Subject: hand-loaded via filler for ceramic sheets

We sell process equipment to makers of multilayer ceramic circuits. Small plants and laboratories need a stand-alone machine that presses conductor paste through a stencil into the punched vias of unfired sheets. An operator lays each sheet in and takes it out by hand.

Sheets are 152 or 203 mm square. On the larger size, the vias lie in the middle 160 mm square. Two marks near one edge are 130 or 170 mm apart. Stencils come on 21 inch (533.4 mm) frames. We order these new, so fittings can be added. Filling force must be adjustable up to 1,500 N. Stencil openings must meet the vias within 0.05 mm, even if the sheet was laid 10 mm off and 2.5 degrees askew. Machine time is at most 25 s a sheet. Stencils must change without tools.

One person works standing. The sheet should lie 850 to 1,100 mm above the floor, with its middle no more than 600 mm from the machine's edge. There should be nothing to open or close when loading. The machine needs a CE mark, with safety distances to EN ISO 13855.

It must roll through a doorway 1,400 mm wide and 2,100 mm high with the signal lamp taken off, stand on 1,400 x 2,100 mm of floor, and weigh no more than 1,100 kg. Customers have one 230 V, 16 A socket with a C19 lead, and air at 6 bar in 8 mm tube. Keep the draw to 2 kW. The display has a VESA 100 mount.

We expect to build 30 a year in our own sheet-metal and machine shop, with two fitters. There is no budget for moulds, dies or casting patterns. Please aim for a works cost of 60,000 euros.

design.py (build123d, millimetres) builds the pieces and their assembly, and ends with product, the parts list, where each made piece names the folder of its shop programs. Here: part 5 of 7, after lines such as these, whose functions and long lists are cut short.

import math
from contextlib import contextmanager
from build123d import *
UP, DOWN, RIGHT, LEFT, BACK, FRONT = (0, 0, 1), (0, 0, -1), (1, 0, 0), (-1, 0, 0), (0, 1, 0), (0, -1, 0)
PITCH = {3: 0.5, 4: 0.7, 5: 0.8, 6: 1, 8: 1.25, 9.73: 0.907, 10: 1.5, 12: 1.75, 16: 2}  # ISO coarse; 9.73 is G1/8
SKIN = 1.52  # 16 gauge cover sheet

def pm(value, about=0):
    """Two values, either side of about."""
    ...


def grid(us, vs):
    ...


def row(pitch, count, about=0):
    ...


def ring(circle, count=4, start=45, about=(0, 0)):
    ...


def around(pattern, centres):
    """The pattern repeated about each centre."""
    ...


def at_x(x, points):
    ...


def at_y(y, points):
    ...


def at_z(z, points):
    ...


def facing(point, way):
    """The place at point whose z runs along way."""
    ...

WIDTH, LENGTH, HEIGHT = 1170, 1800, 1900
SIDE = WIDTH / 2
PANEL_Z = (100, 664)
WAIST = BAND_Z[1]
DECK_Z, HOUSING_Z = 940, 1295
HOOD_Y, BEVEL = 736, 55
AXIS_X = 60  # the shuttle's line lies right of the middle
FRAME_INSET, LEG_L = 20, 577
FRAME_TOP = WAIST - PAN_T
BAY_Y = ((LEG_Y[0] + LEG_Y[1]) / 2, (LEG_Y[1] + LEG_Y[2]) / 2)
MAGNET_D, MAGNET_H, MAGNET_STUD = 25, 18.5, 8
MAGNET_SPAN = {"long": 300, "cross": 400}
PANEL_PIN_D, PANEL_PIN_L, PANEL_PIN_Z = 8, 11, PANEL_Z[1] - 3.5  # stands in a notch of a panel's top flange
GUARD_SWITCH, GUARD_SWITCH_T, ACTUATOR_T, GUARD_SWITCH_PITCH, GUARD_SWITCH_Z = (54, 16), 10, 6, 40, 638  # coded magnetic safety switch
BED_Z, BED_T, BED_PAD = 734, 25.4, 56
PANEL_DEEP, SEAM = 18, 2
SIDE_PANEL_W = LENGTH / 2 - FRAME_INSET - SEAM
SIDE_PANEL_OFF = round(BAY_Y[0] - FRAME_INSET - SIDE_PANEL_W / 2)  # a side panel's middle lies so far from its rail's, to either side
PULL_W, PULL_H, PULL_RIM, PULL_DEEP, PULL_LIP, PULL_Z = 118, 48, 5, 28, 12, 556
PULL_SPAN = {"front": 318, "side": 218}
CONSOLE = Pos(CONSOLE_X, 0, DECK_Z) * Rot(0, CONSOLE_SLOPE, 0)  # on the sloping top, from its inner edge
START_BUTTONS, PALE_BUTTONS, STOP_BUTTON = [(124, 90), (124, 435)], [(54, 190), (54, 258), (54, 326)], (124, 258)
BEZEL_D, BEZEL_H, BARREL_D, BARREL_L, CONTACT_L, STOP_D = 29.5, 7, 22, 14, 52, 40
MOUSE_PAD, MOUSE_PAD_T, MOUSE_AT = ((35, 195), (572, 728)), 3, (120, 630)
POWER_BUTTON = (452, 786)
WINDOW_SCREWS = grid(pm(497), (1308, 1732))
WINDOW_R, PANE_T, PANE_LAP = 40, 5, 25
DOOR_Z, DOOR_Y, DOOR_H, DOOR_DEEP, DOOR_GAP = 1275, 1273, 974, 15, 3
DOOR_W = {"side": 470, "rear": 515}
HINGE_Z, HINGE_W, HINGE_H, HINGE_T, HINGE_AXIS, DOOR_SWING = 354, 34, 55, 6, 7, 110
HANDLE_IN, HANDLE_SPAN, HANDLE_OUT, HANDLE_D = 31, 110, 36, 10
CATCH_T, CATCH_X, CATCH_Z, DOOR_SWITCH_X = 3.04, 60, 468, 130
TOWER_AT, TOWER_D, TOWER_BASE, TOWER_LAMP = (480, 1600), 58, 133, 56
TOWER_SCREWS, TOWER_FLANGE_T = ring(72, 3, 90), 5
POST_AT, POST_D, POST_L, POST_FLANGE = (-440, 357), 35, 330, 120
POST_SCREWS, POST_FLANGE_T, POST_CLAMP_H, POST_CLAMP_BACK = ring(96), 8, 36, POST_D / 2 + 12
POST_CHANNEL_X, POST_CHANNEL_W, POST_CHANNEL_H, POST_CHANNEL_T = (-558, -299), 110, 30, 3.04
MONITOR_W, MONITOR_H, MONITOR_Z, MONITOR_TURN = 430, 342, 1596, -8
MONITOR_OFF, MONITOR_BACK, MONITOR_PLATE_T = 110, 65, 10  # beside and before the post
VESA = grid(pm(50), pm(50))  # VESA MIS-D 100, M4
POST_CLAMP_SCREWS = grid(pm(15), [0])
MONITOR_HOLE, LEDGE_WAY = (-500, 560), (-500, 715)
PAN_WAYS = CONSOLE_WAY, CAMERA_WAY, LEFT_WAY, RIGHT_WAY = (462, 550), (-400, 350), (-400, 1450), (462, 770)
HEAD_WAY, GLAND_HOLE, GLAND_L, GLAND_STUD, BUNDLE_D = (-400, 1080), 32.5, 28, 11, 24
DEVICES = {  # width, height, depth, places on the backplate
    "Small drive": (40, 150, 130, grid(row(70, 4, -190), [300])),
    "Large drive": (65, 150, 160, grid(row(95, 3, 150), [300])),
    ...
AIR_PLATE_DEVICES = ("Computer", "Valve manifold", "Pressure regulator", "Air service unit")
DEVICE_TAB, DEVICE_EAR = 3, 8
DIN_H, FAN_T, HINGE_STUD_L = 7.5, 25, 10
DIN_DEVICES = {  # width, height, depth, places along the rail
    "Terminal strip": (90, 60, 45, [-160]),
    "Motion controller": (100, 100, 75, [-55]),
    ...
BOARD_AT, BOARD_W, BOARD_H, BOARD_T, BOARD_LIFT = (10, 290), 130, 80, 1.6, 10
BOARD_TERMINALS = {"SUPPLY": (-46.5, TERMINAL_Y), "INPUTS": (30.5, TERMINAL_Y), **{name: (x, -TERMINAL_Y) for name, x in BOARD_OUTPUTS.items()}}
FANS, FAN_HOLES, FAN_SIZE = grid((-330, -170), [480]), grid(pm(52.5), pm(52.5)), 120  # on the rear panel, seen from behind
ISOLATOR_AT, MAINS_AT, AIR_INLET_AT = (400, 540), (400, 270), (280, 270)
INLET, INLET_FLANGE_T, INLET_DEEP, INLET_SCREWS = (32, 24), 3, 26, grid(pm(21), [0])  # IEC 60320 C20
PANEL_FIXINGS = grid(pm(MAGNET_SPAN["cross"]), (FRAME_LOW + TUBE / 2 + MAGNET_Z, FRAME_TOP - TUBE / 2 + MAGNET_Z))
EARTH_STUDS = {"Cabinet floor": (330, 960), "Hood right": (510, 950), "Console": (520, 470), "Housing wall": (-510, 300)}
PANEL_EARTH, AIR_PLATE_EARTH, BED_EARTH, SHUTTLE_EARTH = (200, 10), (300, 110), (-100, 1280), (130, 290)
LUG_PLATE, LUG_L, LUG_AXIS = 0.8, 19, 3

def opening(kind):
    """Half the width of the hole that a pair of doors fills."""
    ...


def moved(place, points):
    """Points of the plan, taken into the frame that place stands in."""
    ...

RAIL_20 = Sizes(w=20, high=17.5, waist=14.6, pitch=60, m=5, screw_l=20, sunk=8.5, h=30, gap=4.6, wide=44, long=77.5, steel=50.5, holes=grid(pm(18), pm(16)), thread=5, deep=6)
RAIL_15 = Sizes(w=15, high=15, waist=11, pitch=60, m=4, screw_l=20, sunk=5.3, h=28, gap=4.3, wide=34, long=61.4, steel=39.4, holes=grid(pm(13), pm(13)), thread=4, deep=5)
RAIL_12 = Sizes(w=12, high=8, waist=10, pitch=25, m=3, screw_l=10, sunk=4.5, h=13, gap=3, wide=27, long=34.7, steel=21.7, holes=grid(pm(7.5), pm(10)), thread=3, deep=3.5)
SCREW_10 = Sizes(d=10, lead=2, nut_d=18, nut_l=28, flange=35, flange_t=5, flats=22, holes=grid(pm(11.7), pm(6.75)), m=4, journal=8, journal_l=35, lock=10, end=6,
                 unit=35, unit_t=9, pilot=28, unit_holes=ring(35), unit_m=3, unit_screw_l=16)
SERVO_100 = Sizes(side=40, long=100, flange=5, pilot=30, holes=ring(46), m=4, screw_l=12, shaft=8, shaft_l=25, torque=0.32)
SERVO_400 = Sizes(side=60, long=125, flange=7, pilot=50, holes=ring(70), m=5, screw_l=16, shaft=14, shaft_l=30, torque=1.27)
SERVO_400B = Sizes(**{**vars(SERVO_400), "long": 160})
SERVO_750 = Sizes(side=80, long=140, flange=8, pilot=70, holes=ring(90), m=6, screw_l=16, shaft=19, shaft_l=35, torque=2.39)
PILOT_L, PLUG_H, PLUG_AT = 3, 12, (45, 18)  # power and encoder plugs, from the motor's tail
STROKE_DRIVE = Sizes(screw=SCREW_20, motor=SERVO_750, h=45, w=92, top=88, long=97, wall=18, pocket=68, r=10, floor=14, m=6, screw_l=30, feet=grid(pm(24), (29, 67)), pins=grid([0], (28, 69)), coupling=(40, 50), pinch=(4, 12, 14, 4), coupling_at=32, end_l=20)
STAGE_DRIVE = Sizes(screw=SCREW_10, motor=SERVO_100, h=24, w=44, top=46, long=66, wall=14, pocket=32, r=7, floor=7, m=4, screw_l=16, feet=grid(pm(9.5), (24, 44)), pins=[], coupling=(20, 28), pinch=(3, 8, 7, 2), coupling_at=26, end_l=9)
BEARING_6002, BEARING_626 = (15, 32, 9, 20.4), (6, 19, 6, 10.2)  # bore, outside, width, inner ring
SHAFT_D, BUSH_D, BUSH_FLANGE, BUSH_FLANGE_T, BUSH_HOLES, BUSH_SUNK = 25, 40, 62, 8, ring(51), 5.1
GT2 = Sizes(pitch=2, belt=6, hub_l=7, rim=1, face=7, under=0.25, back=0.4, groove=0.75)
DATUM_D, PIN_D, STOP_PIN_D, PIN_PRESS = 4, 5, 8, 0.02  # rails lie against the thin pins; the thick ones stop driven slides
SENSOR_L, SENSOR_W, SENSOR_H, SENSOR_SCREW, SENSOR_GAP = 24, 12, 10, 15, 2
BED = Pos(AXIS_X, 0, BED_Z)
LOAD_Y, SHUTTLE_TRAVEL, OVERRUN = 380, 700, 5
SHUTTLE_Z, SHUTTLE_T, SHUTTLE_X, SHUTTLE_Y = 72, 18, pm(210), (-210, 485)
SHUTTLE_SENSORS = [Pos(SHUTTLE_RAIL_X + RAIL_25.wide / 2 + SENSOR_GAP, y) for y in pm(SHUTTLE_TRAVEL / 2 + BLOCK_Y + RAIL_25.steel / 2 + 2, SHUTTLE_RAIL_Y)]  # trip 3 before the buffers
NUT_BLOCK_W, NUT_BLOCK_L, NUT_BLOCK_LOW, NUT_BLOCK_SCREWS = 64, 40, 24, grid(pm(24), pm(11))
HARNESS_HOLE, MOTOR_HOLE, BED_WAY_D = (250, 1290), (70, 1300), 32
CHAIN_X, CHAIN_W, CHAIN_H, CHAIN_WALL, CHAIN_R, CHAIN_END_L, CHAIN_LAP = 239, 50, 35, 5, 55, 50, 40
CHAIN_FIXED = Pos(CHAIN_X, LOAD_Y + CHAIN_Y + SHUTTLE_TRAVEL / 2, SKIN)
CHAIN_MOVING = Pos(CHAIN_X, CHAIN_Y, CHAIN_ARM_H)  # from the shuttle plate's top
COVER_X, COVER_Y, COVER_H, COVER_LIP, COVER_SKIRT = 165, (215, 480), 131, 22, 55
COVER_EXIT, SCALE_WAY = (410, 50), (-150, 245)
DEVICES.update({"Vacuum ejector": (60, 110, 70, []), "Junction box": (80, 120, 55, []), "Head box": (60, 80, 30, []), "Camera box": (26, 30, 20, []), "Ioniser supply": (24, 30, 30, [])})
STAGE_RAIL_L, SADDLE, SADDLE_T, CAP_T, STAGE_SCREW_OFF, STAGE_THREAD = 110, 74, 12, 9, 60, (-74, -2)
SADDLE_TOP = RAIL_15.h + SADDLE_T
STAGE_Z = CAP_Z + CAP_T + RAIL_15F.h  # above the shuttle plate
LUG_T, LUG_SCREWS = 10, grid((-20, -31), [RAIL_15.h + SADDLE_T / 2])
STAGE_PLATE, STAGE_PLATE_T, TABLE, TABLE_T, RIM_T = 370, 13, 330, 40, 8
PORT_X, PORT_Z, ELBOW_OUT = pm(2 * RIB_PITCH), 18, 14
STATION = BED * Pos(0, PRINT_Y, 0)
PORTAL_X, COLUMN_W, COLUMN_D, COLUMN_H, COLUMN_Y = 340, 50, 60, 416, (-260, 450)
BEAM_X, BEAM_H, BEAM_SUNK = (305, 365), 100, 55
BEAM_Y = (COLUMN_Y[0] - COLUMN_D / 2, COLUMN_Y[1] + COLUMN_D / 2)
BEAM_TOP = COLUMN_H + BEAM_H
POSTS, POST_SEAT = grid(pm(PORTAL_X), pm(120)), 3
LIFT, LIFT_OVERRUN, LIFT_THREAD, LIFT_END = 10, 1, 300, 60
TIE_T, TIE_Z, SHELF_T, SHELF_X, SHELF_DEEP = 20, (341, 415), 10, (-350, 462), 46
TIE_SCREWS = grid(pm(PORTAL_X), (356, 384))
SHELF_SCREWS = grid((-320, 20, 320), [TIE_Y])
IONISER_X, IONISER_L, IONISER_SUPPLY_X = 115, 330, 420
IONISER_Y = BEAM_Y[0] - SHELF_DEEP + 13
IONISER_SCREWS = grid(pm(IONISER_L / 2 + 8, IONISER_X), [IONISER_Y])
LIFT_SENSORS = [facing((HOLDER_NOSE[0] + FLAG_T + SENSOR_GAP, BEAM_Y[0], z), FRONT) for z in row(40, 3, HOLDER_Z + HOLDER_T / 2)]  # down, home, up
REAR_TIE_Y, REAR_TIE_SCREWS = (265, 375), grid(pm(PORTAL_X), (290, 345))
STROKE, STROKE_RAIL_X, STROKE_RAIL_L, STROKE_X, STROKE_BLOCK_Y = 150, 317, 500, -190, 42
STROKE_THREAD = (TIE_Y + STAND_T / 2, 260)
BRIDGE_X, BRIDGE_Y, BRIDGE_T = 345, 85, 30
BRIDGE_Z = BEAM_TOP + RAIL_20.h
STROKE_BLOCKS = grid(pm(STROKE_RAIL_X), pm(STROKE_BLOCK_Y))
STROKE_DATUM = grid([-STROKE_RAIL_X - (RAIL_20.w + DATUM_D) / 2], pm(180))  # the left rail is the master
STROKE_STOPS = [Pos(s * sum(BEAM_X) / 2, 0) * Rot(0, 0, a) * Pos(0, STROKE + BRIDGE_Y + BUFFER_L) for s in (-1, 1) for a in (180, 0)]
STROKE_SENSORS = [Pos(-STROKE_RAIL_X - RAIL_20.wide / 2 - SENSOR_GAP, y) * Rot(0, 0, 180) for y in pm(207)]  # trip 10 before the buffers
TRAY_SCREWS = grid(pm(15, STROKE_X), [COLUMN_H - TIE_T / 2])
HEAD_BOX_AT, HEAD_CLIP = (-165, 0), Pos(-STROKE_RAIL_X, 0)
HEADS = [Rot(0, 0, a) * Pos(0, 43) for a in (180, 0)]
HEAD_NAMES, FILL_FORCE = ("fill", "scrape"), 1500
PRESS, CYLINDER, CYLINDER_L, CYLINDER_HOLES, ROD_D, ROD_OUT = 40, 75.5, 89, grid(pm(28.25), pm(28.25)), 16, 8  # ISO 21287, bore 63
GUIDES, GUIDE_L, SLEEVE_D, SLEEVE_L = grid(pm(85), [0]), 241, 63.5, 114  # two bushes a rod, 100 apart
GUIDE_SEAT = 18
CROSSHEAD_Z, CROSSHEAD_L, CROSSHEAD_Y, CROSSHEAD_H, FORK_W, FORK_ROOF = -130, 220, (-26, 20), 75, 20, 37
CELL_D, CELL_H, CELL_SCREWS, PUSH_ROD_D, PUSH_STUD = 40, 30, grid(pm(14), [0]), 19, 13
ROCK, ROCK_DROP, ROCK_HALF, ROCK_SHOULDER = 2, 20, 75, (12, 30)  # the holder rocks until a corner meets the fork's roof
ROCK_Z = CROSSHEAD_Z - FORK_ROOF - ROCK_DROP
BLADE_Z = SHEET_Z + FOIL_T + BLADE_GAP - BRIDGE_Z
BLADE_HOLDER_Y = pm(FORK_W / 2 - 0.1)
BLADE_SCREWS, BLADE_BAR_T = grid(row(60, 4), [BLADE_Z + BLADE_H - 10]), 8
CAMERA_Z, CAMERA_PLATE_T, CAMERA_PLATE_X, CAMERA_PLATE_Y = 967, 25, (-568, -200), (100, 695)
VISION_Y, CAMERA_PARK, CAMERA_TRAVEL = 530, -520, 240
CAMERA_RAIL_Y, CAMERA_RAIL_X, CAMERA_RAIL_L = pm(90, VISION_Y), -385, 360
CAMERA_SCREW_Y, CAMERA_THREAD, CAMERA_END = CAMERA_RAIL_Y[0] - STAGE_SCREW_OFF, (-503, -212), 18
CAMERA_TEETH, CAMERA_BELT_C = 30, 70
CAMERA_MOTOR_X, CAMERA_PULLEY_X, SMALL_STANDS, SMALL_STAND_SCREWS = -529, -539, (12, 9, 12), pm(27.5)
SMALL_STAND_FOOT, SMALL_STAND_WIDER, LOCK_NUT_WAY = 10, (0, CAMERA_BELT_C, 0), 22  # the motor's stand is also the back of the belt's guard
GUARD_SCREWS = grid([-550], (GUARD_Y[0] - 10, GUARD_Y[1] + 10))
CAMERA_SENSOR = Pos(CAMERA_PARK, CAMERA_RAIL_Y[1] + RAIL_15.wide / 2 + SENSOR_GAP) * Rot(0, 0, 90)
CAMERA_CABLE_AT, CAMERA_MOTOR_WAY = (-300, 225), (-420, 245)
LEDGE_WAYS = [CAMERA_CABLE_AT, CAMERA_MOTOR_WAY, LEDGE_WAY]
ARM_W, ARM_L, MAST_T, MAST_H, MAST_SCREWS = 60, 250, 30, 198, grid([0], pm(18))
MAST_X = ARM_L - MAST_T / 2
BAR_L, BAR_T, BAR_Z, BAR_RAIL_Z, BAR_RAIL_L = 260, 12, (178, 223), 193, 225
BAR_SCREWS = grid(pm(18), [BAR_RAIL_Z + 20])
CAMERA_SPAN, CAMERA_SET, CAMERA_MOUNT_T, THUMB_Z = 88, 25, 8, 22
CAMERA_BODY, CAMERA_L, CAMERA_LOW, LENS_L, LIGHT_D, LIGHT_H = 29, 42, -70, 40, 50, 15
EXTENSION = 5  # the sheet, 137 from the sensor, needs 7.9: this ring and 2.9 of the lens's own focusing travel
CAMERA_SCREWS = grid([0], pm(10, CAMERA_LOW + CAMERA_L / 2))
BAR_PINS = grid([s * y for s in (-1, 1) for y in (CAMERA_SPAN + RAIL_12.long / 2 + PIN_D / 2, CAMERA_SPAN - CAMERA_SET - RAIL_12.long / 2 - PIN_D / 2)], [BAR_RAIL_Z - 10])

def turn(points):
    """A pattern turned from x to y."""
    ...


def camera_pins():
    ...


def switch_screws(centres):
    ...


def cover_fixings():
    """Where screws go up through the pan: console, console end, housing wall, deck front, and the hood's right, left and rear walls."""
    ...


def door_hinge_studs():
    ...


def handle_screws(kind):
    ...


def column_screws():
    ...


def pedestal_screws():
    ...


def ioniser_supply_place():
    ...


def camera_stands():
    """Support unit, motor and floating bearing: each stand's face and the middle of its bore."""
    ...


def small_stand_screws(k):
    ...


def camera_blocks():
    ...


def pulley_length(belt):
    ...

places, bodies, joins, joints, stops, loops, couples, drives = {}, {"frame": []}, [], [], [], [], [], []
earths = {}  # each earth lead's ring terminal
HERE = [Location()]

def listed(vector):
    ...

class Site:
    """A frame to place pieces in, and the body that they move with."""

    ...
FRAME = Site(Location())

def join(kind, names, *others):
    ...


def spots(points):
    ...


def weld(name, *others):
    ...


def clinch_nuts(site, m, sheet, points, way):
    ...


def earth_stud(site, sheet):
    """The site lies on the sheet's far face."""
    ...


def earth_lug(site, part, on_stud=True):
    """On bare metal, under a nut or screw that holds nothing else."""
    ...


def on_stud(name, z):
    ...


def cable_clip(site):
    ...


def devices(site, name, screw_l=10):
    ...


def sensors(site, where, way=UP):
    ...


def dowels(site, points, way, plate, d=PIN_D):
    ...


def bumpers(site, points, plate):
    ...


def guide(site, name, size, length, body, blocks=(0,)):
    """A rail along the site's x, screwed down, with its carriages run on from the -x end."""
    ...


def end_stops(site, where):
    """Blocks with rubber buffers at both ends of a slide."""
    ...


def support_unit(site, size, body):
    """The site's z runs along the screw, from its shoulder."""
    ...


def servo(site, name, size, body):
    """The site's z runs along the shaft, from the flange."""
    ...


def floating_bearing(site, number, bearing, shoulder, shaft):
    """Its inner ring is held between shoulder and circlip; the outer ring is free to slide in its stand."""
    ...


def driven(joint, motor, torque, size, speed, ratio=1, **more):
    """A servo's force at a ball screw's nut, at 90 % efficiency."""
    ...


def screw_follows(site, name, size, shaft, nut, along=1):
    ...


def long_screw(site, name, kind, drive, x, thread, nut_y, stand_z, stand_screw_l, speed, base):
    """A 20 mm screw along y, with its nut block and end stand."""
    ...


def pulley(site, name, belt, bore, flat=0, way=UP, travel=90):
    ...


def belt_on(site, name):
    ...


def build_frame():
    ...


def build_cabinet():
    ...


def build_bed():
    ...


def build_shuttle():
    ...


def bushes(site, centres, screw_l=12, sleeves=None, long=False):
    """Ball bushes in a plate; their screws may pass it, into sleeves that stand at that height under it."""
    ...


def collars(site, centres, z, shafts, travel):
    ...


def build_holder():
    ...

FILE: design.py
def build_portal():
    station = FRAME.at(STATION)
    beams, top = station.at(Pos(0, 0, COLUMN_H)), station.at(Pos(0, 0, BEAM_TOP))
    beams.put("Left beam", HERE, UP, 30)
    beams.put("Right beam", HERE, UP, 30)
    top.screws(8, 60, at_z(0, column_screws() + POSTS), DOWN, sunk=BEAM_SUNK)
    station.put("Front tie", HERE, UP, 200)
    station.screws(8, 35, at_y(BEAM_Y[0] - TIE_T, TIE_SCREWS), BACK)
    beams.put("Rear tie", HERE, DOWN, 5, RIGHT, 800)
    beams.screws(8, 35, at_z(-TIE_T, REAR_TIE_SCREWS), UP)
    station.put("Drip tray", HERE, UP, 160)
    station.screws(4, 10, at_y(BEAM_Y[0] + SKIN, TRAY_SCREWS), FRONT, "Button")
    station.screws(4, 10, at_y(REAR_TIE_Y[0] - SKIN, TRAY_SCREWS), BACK, "Button")
    shelf = station.at(Pos(0, 0, TIE_Z[1] + SHELF_T))
    station.put("Shelf", [Pos(0, 0, TIE_Z[1])], UP, 120)
    shelf.screws(6, 20, at_z(0, SHELF_SCREWS), DOWN)
    shelf.put("Ioniser", [Pos(IONISER_X, IONISER_Y)], UP, 100)
    shelf.screws(4, 10, at_z(DEVICE_TAB, IONISER_SCREWS), DOWN)
    devices(shelf.at(ioniser_supply_place()), "Ioniser supply")
    sensors(station, LIFT_SENSORS, RIGHT)
    dowels(top, at_z(0, STROKE_DATUM), UP, "Left beam-1", DATUM_D)
    for x in pm(STROKE_RAIL_X):
        guide(top.at(Pos(x, 0) * Rot(0, 0, 90)), "Stroke", RAIL_20, STROKE_RAIL_L, "stroke", pm(STROKE_BLOCK_Y))
    long_screw(beams, "stroke", "Stroke", STROKE_DRIVE, STROKE_X, STROKE_THREAD, 0, TIE_Z[1] + SHELF_T - COLUMN_H, 40, 300, "Rear tie-1")
    buffers = end_stops(top, STROKE_STOPS)
    sensors(top, STROKE_SENSORS)
    bridge = station.at(Pos(0, 0, BRIDGE_Z), "stroke")
    deck = bridge.at(Pos(0, 0, BRIDGE_T))
    with bridge.group("bridge", UP, 330):
        plate, = bridge.put("Bridge")
        for name, place in zip(HEAD_NAMES, HEADS):
            build_head(bridge.at(place), name)
    deck.screws(5, 25, at_z(0, around(turn(RAIL_20.holes), STROKE_BLOCKS)), DOWN, sunk=10)
    deck.screws(6, 30, at_z(0, around(NUT_BLOCK_SCREWS, [(STROKE_X, 0)])), DOWN, sunk=9)
    devices(deck.at(Pos(*HEAD_BOX_AT)), "Head box")
    cable_clip(deck.at(HEAD_CLIP))
    top.joint("stroke", "slide", "stroke", BACK, pm(STROKE), ends=[[plate, buffer] for buffer in buffers[:2]])

def build_head(site, name):
    top, ram, rocker = site.at(Pos(0, 0, BRIDGE_T)), site.on(f"{name} ram"), site.on(f"{name} blade")
    (face, back), roof = BLADE_HOLDER_Y, CROSSHEAD_Z - FORK_ROOF
    pair = top.step(top.copies("Press cylinder") + top.on(ram.body).copies("Press piston"), UP, 120)
    site.screws(8, 45, at_z(0, CYLINDER_HOLES), UP)
    guides = bushes(top, GUIDES, 40, -BRIDGE_T - SLEEVE_L)
    bushes(site.at(facing((0, 0, -SLEEVE_L), DOWN)), GUIDES)
    ram.put("Push rod", [Pos(0, 0, CROSSHEAD_Z + CELL_H)], DOWN, 160)
    ram.put("Load cell", [Pos(0, 0, CROSSHEAD_Z)], DOWN, 30)
    with site.group(f"{name} crosshead", DOWN, 260):
        crosshead, = ram.put("Crosshead", [Pos(0, 0, CROSSHEAD_Z)])
        rods = ram.put("Guide rod", spots(at_z(CROSSHEAD_Z - GUIDE_SEAT, GUIDES)), UP, 30)
        ram.screws(8, 25, at_z(roof, GUIDES), UP, sunk=9)
    ram.screws(5, 40, at_z(roof, CELL_SCREWS), UP, sunk=5.5)
    depth_stops = collars(ram, GUIDES, BRIDGE_T + BUSH_FLANGE_T + PRESS, rods, 50)
    with site.group(f"{name} blade", DOWN, 60):
        holder, = rocker.put("Blade holder")
        rocker.put("Blade", [Pos(0, face, BLADE_Z)], FRONT, 20)
        rocker.put("Blade bar", HERE, FRONT, 20)
        rocker.screws(6, 30, at_y(back, BLADE_SCREWS), FRONT)
    ram.stand("Shoulder screw", [(0, -FORK_W / 2, ROCK_Z)], BACK, 55)
    site.joint(f"{name} press", "slide", ram.body, DOWN, (0, PRESS), ends=[pair[::-1], [depth_stops[0], guides[0]]], after={"lift": -LIFT})
    ram.joint(f"{name} rock", "hinge", rocker.body, BACK, pm(ROCK), (0, 0, ROCK_Z), [[holder, crosshead]] * 2, holds_by="load")
    drives.append({"joint": f"{name} press", "by": pair, "rated": 1560, "peak": 1870, "speed": 50})  # bore 63 at 5 and 6 bar


def screw_down(walls):
    """From inside the cabinet; each wall with the side that its screws are reached from."""
    for name, side in walls.items():
        FRAME.put("Cap screw M6x10", [facing(p, DOWN) for p in at_z(FRAME_TOP, cover_fixings()[name])], DOWN, 110, side, 200)


def wall(name, way, *others, nuts=None):
    """A cover sheet, welded to the sheets before it once its nuts and earth stud are pressed in."""
    nuts = (6, at_z(WAIST + SKIN, cover_fixings()[name]), UP) if name in cover_fixings() else nuts
    moves = [way, 160] if others else []
    if not nuts:
        return weld(FRAME.put(name, HERE, *moves), *others)
    with FRAME.group(f"{name.lower()} with nuts", *moves):
        sheet = FRAME.put(name)
        clinch_nuts(FRAME, nuts[0], *sheet, *nuts[1:])
        if name in EARTH_STUDS:
            earth_stud(on_stud(name, WAIST), *sheet)
    return weld(sheet, *others)


def pane(site, name, sheet):
    """Bonded to the sheet's back with elastic glazing adhesive; the site's z runs inward."""
    join("glue", site.put(name, HERE, UP, 400), sheet)


def guard_switch(site, point):
    """It looks towards the site's -y, at the actuator on a door or panel."""
    switch = site.at(facing(point, FRONT))
    switch.put("Door switch", HERE, UP, 30)
    switch.screws(4, 10, at_z(GUARD_SWITCH_T, switch_screws([(0, 0)])), DOWN, sunk=4.5)


def actuator(site, x, z, sheet):
    """Bonded on, so that it can't be taken off to cheat the switch."""
    join("glue", site.stand("Switch actuator", [(x, SKIN, z)], BACK), sheet)


def button(site, parts, *way_in, onward=()):
    site.step([name for part in parts for name in site.copies(part)], UP, 30, *onward)
    site.put("Contact block", HERE, DOWN, 60, *way_in)


DOOR_WALLS = [("side", Pos(SIDE, DOOR_Y, DOOR_Z) * Rot(0, 0, 90)), ("side", Pos(-SIDE, DOOR_Y, DOOR_Z) * Rot(0, 0, -90)), ("rear", Pos(0, LENGTH, DOOR_Z) * Rot(0, 0, 180))]


def build_hood():
    with FRAME.group("hood", UP, 720):
        right = wall("Hood right", RIGHT)
        front = wall("Hood front", FRONT, right, nuts=(5, at_y(HOOD_Y + SKIN, WINDOW_SCREWS), BACK))
        left = wall("Hood left", LEFT, front)
        rear = wall("Hood rear", BACK, right, left)
        wall("Roof", UP, right, front, left, rear, nuts=(5, at_z(HEIGHT - SKIN, around(TOWER_SCREWS, [TOWER_AT])), DOWN))
        for sheet, (_, place) in zip((right, left, rear), DOOR_WALLS):
            weld(FRAME.at(place).put("Catch bar", HERE, BACK, 130, DOWN, 1200), sheet)
        for _, place in DOOR_WALLS:
            FRAME.at(place).stand("Pot magnet", at_y(SKIN + MAGNET_H, grid(pm(CATCH_X), [CATCH_Z])), FRONT)
            FRAME.at(place).stand("Flange nut M5", at_y(SKIN + MAGNET_H + CATCH_T, grid(pm(CATCH_X), [CATCH_Z])), BACK, 12)
            for x in pm(DOOR_SWITCH_X):
                guard_switch(FRAME.at(place), (x, SKIN + MAGNET_H, CATCH_Z))
        earth_lug(on_stud("Hood right", WAIST + SKIN), "hood")
        build_doors()
    screw_down({"Hood right": RIGHT, "Hood left": LEFT, "Hood rear": BACK})
    tower = FRAME.at(Pos(*TOWER_AT, HEIGHT))
    tiers = ("Green lamp", "Amber lamp", "Red lamp", "Tower cap")
    tower.step(tower.copies("Tower base") + [tower.copies(name, [Pos(0, 0, TOWER_BASE + k * TOWER_LAMP)])[0] for k, name in enumerate(tiers)], UP, 30)
    tower.screws(5, 10, at_z(TOWER_FLANGE_T, TOWER_SCREWS), DOWN, "Button")


def build_deck():
    with FRAME.group("deck", UP, 640):
        side = wall("Housing wall", LEFT)
        front = wall("Deck front", FRONT, side)
        wall("Ledge", RIGHT, side, front)
        top = wall("Housing top", UP, side, front)
        with FRAME.group("post channel", DOWN, 80, RIGHT, 400):
            channel = FRAME.put("Post channel")
            clinch_nuts(FRAME, 5, *channel, at_z(HOUSING_Z - SKIN - POST_CHANNEL_T, around(POST_SCREWS, [POST_AT])), DOWN)
        weld(channel, top)
        earth_lug(on_stud("Housing wall", WAIST + SKIN), "deck")
        pane(FRAME.at(facing((SKIN - SIDE, 0, 0), RIGHT)), "Housing pane", side)
    screw_down({"Housing wall": LEFT, "Deck front": FRONT})
    FRAME.stand("Grommet", at_z(DECK_Z, LEDGE_WAYS) + at_z(HOUSING_Z, [MONITOR_HOLE]), UP, 10)
    slope = FRAME.at(CONSOLE)
    with FRAME.group("console", UP, 300):
        console = wall("Console", RIGHT)
        wall("Console end", FRONT, console)
        join("weld", slope.put("Start shroud", spots(START_BUTTONS), UP, 80), console)
        earth_lug(on_stud("Console", WAIST + SKIN), "console")
        for centres, parts in ((START_BUTTONS, ("Start bezel", "Start cap")), (PALE_BUTTONS, ("Function bezel", "Function cap")), ([STOP_BUTTON], ("Stop bezel", "Stop mushroom"))):
            for centre in centres:
                button(slope.at(Pos(*centre)), parts, LEFT, 250, onward=(RIGHT, 120) if centres is START_BUTTONS else ())  # out from under the shroud
        button(FRAME.at(facing((POWER_BUTTON[0], 0, POWER_BUTTON[1]), FRONT)), ("Power bezel", "On key", "Power lamp", "Off key"), LEFT, 150)
    screw_down({"Console": RIGHT, "Console end": FRONT})
    pad = slope.put("Mouse pad", HERE, UP, 20)
    join("glue", pad, console)
    join("rests", slope.put("Mouse", [Pos(*MOUSE_AT, MOUSE_PAD_T)], UP, 50), *pad)


CAMERA_UNIT = FRAME.at(Pos(0, 0, CAMERA_Z))
CAMERA_ARM = CAMERA_UNIT.at(Pos(CAMERA_PARK, VISION_Y), "camera")
CAMERA_BAR = CAMERA_ARM.at(Pos(ARM_L, 0))
CAMERA_MOUNTS = [CAMERA_BAR.at(Pos(BAR_T + RAIL_12.h, y, BAR_RAIL_Z), f"{name} camera") for name, y in zip(("near", "far"), pm(CAMERA_SPAN))]
CAMERA_MOTOR = CAMERA_UNIT.at(facing((CAMERA_MOTOR_X, CAMERA_SCREW_Y - CAMERA_BELT_C, STAGE_DRIVE.h), LEFT) * Rot(0, 0, 180))


def build_camera_slide():
    unit, arm = CAMERA_UNIT, CAMERA_ARM
    along = lambda x, y: unit.at(facing((x, y, STAGE_DRIVE.h), LEFT))
    axis, lug = along(CAMERA_THREAD[0], CAMERA_SCREW_Y), arm.at(Pos(SADDLE / 2, CAMERA_RAIL_Y[0] - VISION_Y))

    def stand(k, name, *moves):
        site = unit.at(camera_stands()[k])
        site.put(name, HERE, *moves)
        site.screws(4, 20, at_z(SMALL_STAND_FOOT, small_stand_screws(k)), DOWN)

    with unit.group("camera slide", UP, 40, RIGHT, 500, UP, 400):
        plate, = unit.put("Camera plate")
        for y in CAMERA_RAIL_Y:
            guide(unit.at(Pos(CAMERA_RAIL_X, y)), "Camera", RAIL_15, CAMERA_RAIL_L, "camera", [CAMERA_PARK - CAMERA_RAIL_X])
        sensors(unit, [CAMERA_SENSOR])
        stand(0, "Camera screw stand", UP, 60)
        support_unit(axis, SCREW_10, "camera screw")
        with unit.group("camera screw", RIGHT, 60, UP, 60):
            shaft, nut = unit.step(axis.on("camera screw").copies("Camera screw") + lug.copies("Camera nut", [facing((LUG_T, -STAGE_SCREW_OFF, STAGE_DRIVE.h), LEFT)]))
            nut_lug, = lug.put("Nut lug", HERE, LEFT, 110)
            lug.screws(4, 12, at_x(LUG_T + SCREW_10.flange_t, around(SCREW_10.holes, [(-STAGE_SCREW_OFF, STAGE_DRIVE.h)])), LEFT)
            floating_bearing(axis.on("camera screw"), 626, BEARING_626, CAMERA_THREAD[0] - CAMERA_THREAD[1], shaft)
        stand(2, "Camera end stand", RIGHT, 30)
        ends = [[nut_lug, bumper] for bumper in bumpers(unit, camera_pins(), plate)]
        stand(1, "Camera motor stand", UP, 60)
        motor = servo(CAMERA_MOTOR, "Stage", SERVO_100, "camera motor")
        wheel = pulley(along(CAMERA_PULLEY_X, CAMERA_SCREW_Y).at(Rot(0, 0, -90), "camera screw"), "Camera pulley", GT2, SCREW_10.end)
        pinion = pulley(along(CAMERA_PULLEY_X, CAMERA_SCREW_Y - CAMERA_BELT_C).at(Rot(0, 0, -90), "camera motor"), "Camera motor pulley", GT2, SERVO_100.shaft)
        belt = belt_on(along(CAMERA_PULLEY_X, CAMERA_SCREW_Y - CAMERA_BELT_C), "Camera belt")
        unit.put("Belt guard", HERE, UP, 60)
        unit.screws(4, 10, at_z(SKIN, GUARD_SCREWS), DOWN, "Button")
    unit.screws(8, 30, at_z(0, pedestal_screws()), DOWN, sunk=9)
    unit.joint("camera", "slide", "camera", RIGHT, (-OVERRUN, CAMERA_TRAVEL), (CAMERA_PARK, VISION_Y, 0), ends)
    screw_follows(axis, "camera", SCREW_10, shaft, nut, -1)
    CAMERA_MOTOR.joint("camera motor", "hinge", "camera motor", UP)
    couples.append({"follows": "camera motor", "drive": "camera screw", "between": [pinion, wheel], "belt": belt})
    driven("camera", motor, SERVO_100.torque, SCREW_10, 100)
    with arm.group("camera arm", UP, 22, RIGHT, 330, UP, 400):
        arm.put("Camera arm")
        arm.put("Camera mast", [Pos(MAST_X, 0)], UP, 30)
        arm.screws(6, 16, at_z(RAIL_15.h, around(MAST_SCREWS, [(MAST_X, 0)])), UP, sunk=6.5)
        devices(arm.at(Pos(MAST_X, 0, SADDLE_TOP + MAST_H)), "Camera box")
        build_cameras(CAMERA_BAR)
    arm.screws(4, 10, at_z(SADDLE_TOP, around(RAIL_15.holes, camera_blocks())), DOWN, sunk=6.5)
    lug.screws(4, 20, at_x(LUG_T, LUG_SCREWS), LEFT)


def build_cameras(site):
    bar, = site.put("Camera bar", HERE, RIGHT, 30)
    site.screws(5, 16, at_x(BAR_T, BAR_SCREWS), LEFT, sunk=5.5)
    rail = site.at(facing((BAR_T, 0, BAR_RAIL_Z), RIGHT))
    guide(rail, "Spacing", RAIL_12, BAR_RAIL_L, "", ())
    carriages = [rail.on(mount.body).put("Spacing carriage", [Pos(s * CAMERA_SPAN, 0)], (s, 0, 0), 70)[0] for s, mount in zip((-1, 1), CAMERA_MOUNTS)]
    pins = dowels(site, at_x(BAR_T, BAR_PINS), RIGHT, bar)
    for k, mount in enumerate(CAMERA_MOUNTS):
        optics = mount.at(Pos(CAMERA_MOUNT_T + CAMERA_BODY / 2, 0, CAMERA_LOW))
        with mount.group(mount.body, RIGHT, 60):
            mount.put("Camera mount")
            optics.put("Camera", HERE, RIGHT, 30)
            mount.screws(3, 12, at_x(0, CAMERA_SCREWS), RIGHT)
            optics.put("Extension ring", HERE, DOWN, 20)
            optics.put("Lens", [Pos(0, 0, -EXTENSION)], DOWN, 20)
            optics.put("Ring light", [Pos(0, 0, -EXTENSION - LENS_L)], DOWN, 20)
        mount.screws(3, 8, at_x(CAMERA_MOUNT_T, RAIL_12.holes), LEFT, sunk=3)
        thumb, = mount.stand("Thumb screw", [(25 - RAIL_12.h, 0, THUMB_Z)], RIGHT)
        mount.on("camera").joint(mount.body, "slide", mount.body, (0, 1 - 2 * k, 0), (0, CAMERA_SET), ends=[[carriages[k], pin] for pin in pins[2 * k:2 * k + 2]], holds_by=[thumb, bar])


MONITOR = FRAME.at(Pos(*POST_AT, MONITOR_Z) * Rot(0, 0, MONITOR_TURN))


def build_monitor():
    foot = FRAME.at(Pos(*POST_AT, HOUSING_Z))
    with foot.group("monitor post", UP, 40):
        foot.put("Post flange")
        foot.put("Monitor post", [Pos(0, 0, POST_FLANGE_T)], UP, 20)
        foot.screws(8, 25, [(0, 0, 0)], UP)
    foot.screws(5, 16, at_z(POST_FLANGE_T, POST_SCREWS), DOWN, "Button")
    plate = MONITOR.at(facing((MONITOR_BACK - MONITOR_PLATE_T, 0, 0), RIGHT))
    screen = plate.at(Pos(MONITOR_OFF, 0, MONITOR_PLATE_T))
    with MONITOR.group("monitor", UP, 260):
        MONITOR.put("Post clamp")
        plate.put("Monitor plate", HERE, UP, 20)
        plate.screws(6, 16, at_z(MONITOR_PLATE_T, POST_CLAMP_SCREWS), DOWN, sunk=6.5)
        screen.step(screen.copies("Monitor") + screen.copies("Screen"), UP, 20)
        screen.screws(4, 16, at_z(-MONITOR_PLATE_T, VESA), UP)
    MONITOR.screws(8, 12, [(-POST_CLAMP_BACK, 0, 0)], RIGHT, "Set")


def build_window():
    window = FRAME.at(facing((0, HOOD_Y, 0), FRONT))
    window.put("Front pane", HERE, UP, 20)
    window.put("Window frame", [Pos(0, 0, PANE_T)], UP, 20)
    window.screws(5, 12, at_z(PANE_T + SKIN, WINDOW_SCREWS), DOWN, "Button")


def build_doors():
    for k, ((kind, place), turn_over) in enumerate(grid(DOOR_WALLS, (0, 180))):
        name, axis = f"door {k + 1}", (-DOOR_GAP / 2, -HINGE_AXIS, 0)
        fixed = FRAME.at(place * Rot(0, turn_over, 0) * Pos(DOOR_GAP - opening(kind), 0))
        door, hinges = fixed.on(name), spots(at_y(0, grid([axis[0]], pm(HINGE_Z))))
        with door.group(name, FRONT, 40):
            sheet, = door.put(f"{kind.capitalize()} door")
            pane(door.at(facing((0, SKIN, 0), BACK)), f"{kind.capitalize()} pane", sheet)
            actuator(door, opening(kind) - DOOR_GAP - DOOR_SWITCH_X, -CATCH_Z if turn_over else CATCH_Z, sheet)
            door.put("Handle", [Pos(DOOR_W[kind] - HANDLE_IN, 0)], FRONT, 20)
            door.screws(5, 10, at_y(SKIN, handle_screws(kind)), FRONT, "Button")
            leaves = [door.step(door.copies("Door leaf", [hinge]) + fixed.copies("Fixed leaf", [hinge]), FRONT, 20) for hinge in hinges]
            door.stand("Flange nut M5", at_y(SKIN, door_hinge_studs()), BACK, 16)
        fixed.put("Flange nut M5", [facing((2 * axis[0] - x, SKIN, z), BACK) for x, z in door_hinge_studs()], BACK, 20, RIGHT, 160, BACK, 130, (0, 0, 1 if turn_over else -1), 1100)
        fixed.joint(name, "hinge", name, DOWN, (0, DOOR_SWING), axis, [[sheet, f"Pot magnet-{k + 1}"], leaves[0]], holds_by="hand")  # the magnet keeps it shut


REAR = FRAME.at(Pos(0, LENGTH) * Rot(0, 0, 180))


def lift_off_panels():
    """Each one's kind and place, and the x of its magnets."""
    off = SIDE_PANEL_W / 2 + SEAM
    sides = [("Side", Pos(s * SIDE, LENGTH / 2 + t * off) * Rot(0, 0, 90 * s), pm(MAGNET_SPAN["long"], s * (BAY_Y[t > 0] - LENGTH / 2 - t * off))) for s, t in grid((-1, 1), (-1, 1))]
    return [("Front", Location(), pm(MAGNET_SPAN["cross"]))] + sides


def earthed_panel(site, kind, part):
    panel, = site.put(f"{kind} panel")
    earth_stud(site.at(Pos(*PANEL_EARTH, PANEL_Z[0])), panel)
    earth_lug(site.at(Pos(*PANEL_EARTH, PANEL_Z[0] + SKIN)), part)
    return panel


def build_panels():
    for k, (kind, place, xs) in enumerate(lift_off_panels()):
        site, seats = FRAME.at(place), at_y(FRAME_INSET, grid(xs, [z for _, z in PANEL_FIXINGS[:2]]))
        magnets, middle = site.stand("Pot magnet", seats, FRONT), sum(xs) / 2 - math.copysign(SIDE_PANEL_OFF, sum(xs)) * (kind == "Side")
        site.stand("Panel pin", [(middle, FRAME_INSET, PANEL_PIN_Z)], FRONT)
        guard_switch(site, (middle, FRAME_INSET, GUARD_SWITCH_Z))
        with site.group(f"panel {k + 1}", FRONT, 40):
            panel = earthed_panel(site, kind, f"panel {k + 1}")
            actuator(site, 0, GUARD_SWITCH_Z, panel)
            join("snap", site.put("Pull", spots(at_y(0, grid(pm(PULL_SPAN[kind.lower()]), [PULL_Z]))), FRONT, 30), panel)
        join("magnet", magnets, panel)
    REAR.stand("Panel standoff", at_y(FRAME_INSET, PANEL_FIXINGS), FRONT)
    with REAR.group("rear panel", FRONT, 80):
        earthed_panel(REAR, "Rear", "rear panel")
        for x, z in FANS:
            fan = REAR.at(facing((x, SKIN, z), BACK))
            fan.step(fan.copies("Fan") + fan.copies("Impeller"), UP, 30)
            fan.screws(4, 35, at_z(-SKIN, FAN_HOLES), UP, "Button")
            fan.stand("Flange nut M4", at_z(FAN_T, FAN_HOLES), UP, 12)
        button(REAR.at(facing((ISOLATOR_AT[0], 0, ISOLATOR_AT[1]), FRONT)), ("Isolator plate", "Isolator knob"))
        REAR.stand("Air inlet", at_y(0, [AIR_INLET_AT]), FRONT)
        REAR.stand("Lock nut M20", at_y(SKIN, [AIR_INLET_AT]), BACK)
        REAR.stand("Mains inlet", at_y(0, [MAINS_AT]), FRONT)
        REAR.screws(3, 8, at_y(-INLET_FLANGE_T, around(INLET_SCREWS, [MAINS_AT])), BACK, "Button")
        REAR.stand("Nut M3", at_y(SKIN, around(INLET_SCREWS, [MAINS_AT])), BACK)
    REAR.screws(5, 10, at_y(0, PANEL_FIXINGS), BACK, "Button")


for build in (build_frame, build_cabinet, build_bed, build_shuttle, build_holder, build_portal, build_hood, build_deck, build_window, build_camera_slide, build_monitor, build_panels):
    build()


# ---------------------------------------------------------------- materials, and what the bought pieces are
OFF_WHITE = "#dcddd0 paint"
FRAME_STEEL, BLACK_STEEL = ("mild steel S235", "black paint"), ("steel C45", "blackened steel")
COVER, BLACK_SHEET, BARE_SHEET = ("steel DC01", OFF_WHITE), ("steel DC01", "black paint"), ("aluminium 5052-H32", "aluminium")
GALVANISED = ("galvanised steel DX51D", "zinc steel")
ALUMINIUM, BLACK_ALUMINIUM, TUBING = ("aluminium 6061-T6", "aluminium"), ("aluminium 6061-T6", "black anodised"), ("aluminium 6063-T6", "aluminium")
STAINLESS, SHAFTING = ("stainless steel 304", "stainless steel"), ("hardened shaft steel", "steel")
GLAZING, POLYURETHANE, LAMINATE = ("PC", "clear"), ("TPU", "#d9a441 plastic"), ("FR4", "green plastic")
SCREW_NORMS = {"Cap": "ISO4762", "Button": "ISO7380", "Set": "ISO4026"}


def made(stock, *names):
    return {name: {"folder": name.lower().replace(" ", "_"), "material": stock[0], "finish": stock[1]} for name in names}


def bought(name, material, finish, grams, threads=(), **more):
    return {"bought": name, "material": material, "finish": finish, "grams": grams, **({"threads": threads} if threads else {}), **more}


def male(d, points, way, length, pitch=None):
    return [{"male": True, "d": d, "pitch": pitch or PITCH[d], "from": listed(p), "to": listed(Vector(p) + Vector(way) * length)} for p in points]


def female(*sizes):
    return [{**thread, "male": False} for thread in male(*sizes)]


def span(ends):
    return ends[1] - ends[0]


def carriage_threads(size):
    return female(size.thread, at_z(size.h, size.holes), DOWN, size.deep)


def journal_threads(size):
    return male(size.journal, [(0, 0, size.journal_l)], DOWN, size.lock + 2, 1)


def lock_threads(size):
    return female(size.journal, [(0, 0, size.journal_l - 2)], DOWN, size.lock - 2, 1)


def pinch_threads(pinch, heights):
    return female(pinch[0], [(pinch[2], 0.8, z) for z in heights], BACK, pinch[1] - pinch[3])


def hub_threads(belt, bore):
    return female(4, [(bore / 2, 0, pulley_length(belt) - belt.hub_l / 2)], RIGHT, 6)


def placed(name, piece):
    return [place * piece for place in places[name]]


cables, taken = [], {}
BODY_OF = {copy: body for body, copies in bodies.items() for copy in copies}
BLACK, GREY, BLUE, GREEN = "black rubber", "grey plastic", "#2a62c9 plastic", "#6aa82a plastic"
SLOTS = ring(15, 6, 0) + [(0, 0)] + ring(30, 12, 0)  # side by side in a hole
SHUTTLE_TOP = FRAME.at(BED * Pos(0, LOAD_Y, SHUTTLE_Z + SHUTTLE_T), "shuttle")
DRIVE_AISLE, AIR_AISLE, COVERED_AISLE = 460, -290, 392  # x of the free room before the drive cover, before the air backplate, and under the cover
ENTRY_SLOTS = grid(row(7.5, 8), row(11, 9))


def slot(key):
    taken[key] = taken.get(key, -1) + 1
    return SLOTS[taken[key] % len(SLOTS)]


def node(site, point, way=None):
    return site.body, site.point(point), way and site.way(way)


def port(copy, point, way):
    """Where a cable leaves a copy, in that piece's frame."""
    piece, number = copy.rsplit("-", 1)
    return node(Site(places[piece][int(number) - 1], BODY_OF[copy]), point, way)


def socket(copy):
    """The next free socket on a device's face."""
    piece, (u, v) = copy.rsplit("-", 1)[0], slot(copy)
    w, h, deep = {**DEVICES, **DIN_DEVICES}[piece][:3]
    return port(copy, (u * min(1, w / 60), v * min(1, h / 80) - (h / 4 if piece in DEVICES else 0), deep), UP)


def aisle(copy, x):
    """A cabinet device's socket, and the turn into the aisle before it."""
    start = socket(copy)
    return [start, (x, *start[1][1:])]


def lane(name, *points):
    """Points of a shared run, each cable a little beside the last."""
    u, v = slot(name)
    return [(x + u, y + v, z + v) for x, y, z in points]


def riser(centre, *heights):
    u, v = slot(centre)
    return [node(FRAME, (centre[0] + u, centre[1] + v, z), UP) for z in heights]


def tight_corner(before, corner, after):
    """Under the drive cover a cable has no room to swing out: it turns in a short arc."""
    if corner[2] or corner[1][0] != COVERED_AISLE:
        return [corner]
    here = Vector(corner[1])
    legs = [(Vector(other[1]) - here, 0.95 if other[2] else 0.48) for other in (before, after)]
    return [(corner[0], listed(here + leg.normalized() * min(32, share * leg.length)), leg.normalized() * s) for (leg, share), s in zip(legs, (-1, 1))]


def cable(d, finish, *nodes):
    """From port to port; a bare point lies in the frame, and a node without a way follows its neighbours."""
    nodes = [n if isinstance(n[0], str) else node(FRAME, n) for n in nodes]
    nodes = nodes[:1] + [n for three in zip(nodes, nodes[1:], nodes[2:]) for n in tight_corner(*three)] + nodes[-1:]
    for k in range(len(nodes) - 1, 0, -1):  # long runs are straight
        run = Vector(nodes[k][1]) - Vector(nodes[k - 1][1])
        if nodes[k][0] == nodes[k - 1][0] and run.length > 260:
            nodes[k:k] = [(nodes[k][0], listed(Vector(nodes[k - 1][1]) + run.normalized() * far), run.normalized()) for far in (90, run.length - 90)]
    through = []
    for k, (body, point, way) in enumerate(nodes):
        if way is None:
            way = ((Vector(nodes[k + 1][1]) - Vector(point)).normalized() + (Vector(point) - Vector(nodes[k - 1][1])).normalized()).normalized()
        through.append([body, point, listed(Vector(way) * (-1 if k == len(nodes) - 1 else 1))])
    cables.append({"d": d, "finish": finish, "through": through})


def side_of(copy):
    return AIR_AISLE if copy.rsplit("-", 1)[0] in (*AIR_PLATE_DEVICES, *BOARD_TERMINALS) else COVERED_AISLE


def leave(copy, to=None):
    """From a cabinet device, or a terminal of the output board, to the aisle at x = to; without one, just out of the drive cover."""
    if copy in BOARD_TERMINALS:
        (x, y), beside = BOARD_TERMINALS[copy], slot(copy)[1] / 3
        out = math.copysign(1, y)
        nodes = [port("Output board-1", (x + beside, y + 3 * out, BOARD_T + 4), (0, out, 0)), port("Output board-1", (x + beside, y + 33 * out, BOARD_T + 34), None)]
        nodes.append((AIR_AISLE, *nodes[1][1][1:]))
    else:
        nodes = aisle(copy, side_of(copy))
    if to == side_of(copy):
        return nodes
    crossing = lane("crossing", (50, 915, 430), (AIR_AISLE + 10, 930, 430))
    corner = lane("cover corner", (425, 895, 430), (DRIVE_AISLE, 850, 440))
    if side_of(copy) == AIR_AISLE:
        return nodes + crossing[::-1] + (corner if to else [])
    taken["entry"] = taken.get("entry", -1) + 1
    inside, outside = [port("Cable entry-1", (*ENTRY_SLOTS[taken["entry"]], z), DOWN) for z in (10, -15)]
    return nodes + [(COVERED_AISLE, inside[1][1] - 65, inside[1][2]), inside, outside] + {AIR_AISLE: crossing, DRIVE_AISLE: corner}.get(to, [])


def link(d, first, second, finish=GREY):
    first, second = sorted((first, second), key=side_of, reverse=True)
    cable(d, finish, *leave(first, side_of(second)), *leave(second, side_of(second))[::-1])


def left_way(copy):
    return leave(copy, AIR_AISLE) + riser(LEFT_WAY, 600, 740)


def right_way(copy):
    return leave(copy, DRIVE_AISLE) + riser(RIGHT_WAY, 600, 760)


def camera_way(copy):
    return leave(copy, AIR_AISLE) + lane("camera run", (-380, 600, 520)) + riser(CAMERA_WAY, 640, 740)


def bed_way(copy, hole):
    return leave(copy) + lane("bed run", (400, 970, 400), (hole[0] + AXIS_X, 1220, 420)) + riser(*moved(BED, [hole]), 600, BED_Z)


def plug(motor, size, k):
    return port(motor, (0, size.side / 2 + PLUG_H, PLUG_AT[k] - size.long), BACK)


def sensor_lead(number):
    return port(f"Sensor-{number}", (SENSOR_L, 0, SENSOR_H / 2), RIGHT)


def switch_lead(number):
    return port(f"Door switch-{number}", (0, -GUARD_SWITCH[1] / 2, GUARD_SWITCH_T / 2), FRONT)


def contacts(number):
    return port(f"Contact block-{number}", (slot(number)[0], 0, -CONTACT_L), DOWN)


def wire_cabinet():
    cable(8, BLUE, port("Air inlet-1", (0, 0, -14), DOWN), *aisle("Air service unit-1", AIR_AISLE)[::-1])
    cable(10, BLACK, port("Mains inlet-1", (0, 0, -INLET_DEEP), DOWN), (-MAINS_AT[0], 1660, 400), contacts(8))
    cable(10, BLACK, *leave("Circuit breaker-1", AIR_AISLE), (-440, 1600, 480), contacts(8))
    power = ["Circuit breaker-1", "Mains filter-1", "Contactor-2", "Contactor-1", "Terminal strip-1"]
    servos = [f"Small drive-{k}" for k in range(1, 5)] + [f"Large drive-{k}" for k in range(1, 4)]
    for first, second in [*zip(power, power[1:]), ("Mains filter-1", "Power supply-1"), *grid(["Terminal strip-1"], servos)]:
        link(7, first, second, BLACK)
    for first, second in [*zip(["Motion controller-1"] + servos, servos), *grid(["Power supply-1"], ("Motion controller-1", "Safety relay-1", "Computer-1", "SUPPLY", "Pressure regulator-1", "Pressure regulator-2")),
                          *zip(["Power supply-1"] + servos, servos), *zip(["Safety relay-1"] + servos, servos),  # control supply; safe torque off
                          *grid(["Safety relay-1"], ("Contactor-1", "Contactor-2", "Air service unit-1", "Valve manifold-1", "Motion controller-1")),
                          *grid(["Motion controller-1"], ("Computer-1", "INPUTS", "Valve manifold-1", "Pressure regulator-1", "Pressure regulator-2"))]:
        link(5, first, second)
    for second in ("Valve manifold-1", "Pressure regulator-1", "Pressure regulator-2"):
        link(8, "Air service unit-1", second, BLUE)
    for k in (1, 2):
        cable(3, BLACK, *leave("FANS", AIR_AISLE), *lane("fans", (-240, 1730, 400), (FANS[k - 1][0] * -1, 1760, 370)), port(f"Fan-{k}", (0, FAN_SIZE / 2, FAN_T / 2), BACK))
    for k in range(1, 8):
        end = contacts(k)
        cable(4, GREY, *leave("Motion controller-1" if 3 <= k <= 5 else "Safety relay-1", DRIVE_AISLE), *riser(CONSOLE_WAY, 600, 730), (end[1][0], end[1][1] + 70, 785), end)


def wire_motors():
    for k, d in enumerate((7, 6)):  # power, encoder
        cable(d, BLACK, *bed_way("Large drive-1", MOTOR_HOLE), (150, 1322 + 20 * k, 768), plug("Shuttle servo-1", SERVO_400, k))
        cable(d, BLACK, *leave("Large drive-2"), *lane("lift run", (450, 1150, 450), (410, 1290, 500)), plug("Lift servo-1", SERVO_400B, k))
        cable(d, BLACK, *left_way("Large drive-3"), *lane("stroke run", (-390, 1500, 1240), (-230, 1550, 1330)), plug("Stroke servo-1", SERVO_750, k))
        cable(5, BLACK, *camera_way("Small drive-4"), *riser(CAMERA_MOTOR_WAY, 900, 990), (-445 + 12 * k, 280, 1055), plug("Stage servo-4", SERVO_100, k))
        for motor, route in enumerate(([(35, 215, 66), (35, -120, 72)], [(130, 215, 66), (190, 150, 68), (186, 75, 74)], [(0, 215, 69)])):
            cable(4, BLACK, socket("Junction box-1"), *[node(SHUTTLE_TOP, (x - 12 * k, y, z)) for x, y, z in [(55, 270, 80)] + route], plug(f"Stage servo-{motor + 1}", SERVO_100, k))
    cable(4, GREY, *leave("Safety relay-1"), *lane("lift run", (450, 1150, 450), (410, 1290, 500)), plug("Lift servo-1", SERVO_400B, 0))

def wire_shuttle():
    exit_y, exit_z = COVER_EXIT
    harness = [(7, BLACK, f"Small drive-{k}", "Junction box-1") for k in (1, 2, 3)] + [(6, BLACK, "Motion controller-1", "Junction box-1"), (6, BLACK, "Air service unit-1", "Vacuum ejector-1")]
    fixed, moving = FRAME.at(BED * CHAIN_FIXED), SHUTTLE_TOP.at(CHAIN_MOVING)
    bend, low = -SHUTTLE_TRAVEL / 2 - CHAIN_LAP, CHAIN_H / 2
    arc = [(bend, low, FRONT), (bend - CHAIN_R, low + CHAIN_R, UP), (bend, low + 2 * CHAIN_R, BACK)]
    chain = lambda x, start: [node(fixed, (x, y, z), way) for y, z, way in [(start, low, FRONT)] + arc] + [node(moving, (x, start, low), BACK)]
    cable(CHAIN_H, "black plastic", *chain(0, -low)[:-1], node(moving, (0, -low, low), FRONT))
    for (d, finish, source, box), beside in zip(harness + [(3, GREEN, "Earth bar-1", None)], (-16.3, -9, -1.7, 5.1, 11.4, 16.2)):
        u, v = slot("shuttle gland")
        loop = [node(fixed, (beside, 170, 30), FRONT)] + chain(beside, CHAIN_END_L)
        inside = [node(SHUTTLE_TOP, (x, exit_y + u, exit_z - v), LEFT) for x in (COVER_X + GLAND_L + 3, COVER_X - GLAND_STUD - 3)] + [node(SHUTTLE_TOP, (110 + u, exit_y - 20, 100 - v))]
        cable(d, finish, *bed_way(source, HARNESS_HOLE), *loop, *inside, socket(box) if box else port(earths["shuttle"], (LUG_L, 0, LUG_AXIS), RIGHT))
    cable(4, GREY, socket("Junction box-1"), node(SHUTTLE_TOP, (-15, 320, 105)), socket("Vacuum ejector-1"))
    for k, x in enumerate(PORT_X):
        run = [node(SHUTTLE_TOP, p) for p in ((-70 + 10 * k, 265, 85), (-70 + 10 * k, 215, 64), (x / 2, -90, 62), (0.66 * x, -160, 58))]
        cable(6, BLUE, socket("Vacuum ejector-1"), *run, node(SHUTTLE_TOP.on("table"), (x, -TABLE / 2 - ELBOW_OUT, STAGE_Z - 4), UP), port(f"Elbow-{k + 1}", (0, -15, ELBOW_OUT), FRONT))
    for k in range(3):
        cable(3, GREY, socket("Junction box-1"), *[node(SHUTTLE_TOP, (x + 4 * k, y, z)) for x, y, z in ((10, 260, 70), (8, 150, 62), (0, 20, 15))], sensor_lead(3 + k))
    cable(4, GREY, socket("Junction box-1"), node(SHUTTLE_TOP, (-40, 255, 60)), *[node(SHUTTLE_TOP, (*SCALE_WAY, z), DOWN) for z in (10, -SHUTTLE_T)], node(SHUTTLE_TOP, (-165, 200, -33)), port("Scale head-1", (0, 30, 58), BACK))
    shared = bed_way("Motion controller-1", HARNESS_HOLE)  # one sleeve as far as the bed
    for k, place in enumerate(SHUTTLE_SENSORS):
        cable(3, GREY, *shared, (280, 1270, BED_Z + 8), *([(255, y, BED_Z + 3) for y in (1150, place.position.Y + 40)] if k == 0 else []), sensor_lead(1 + k))
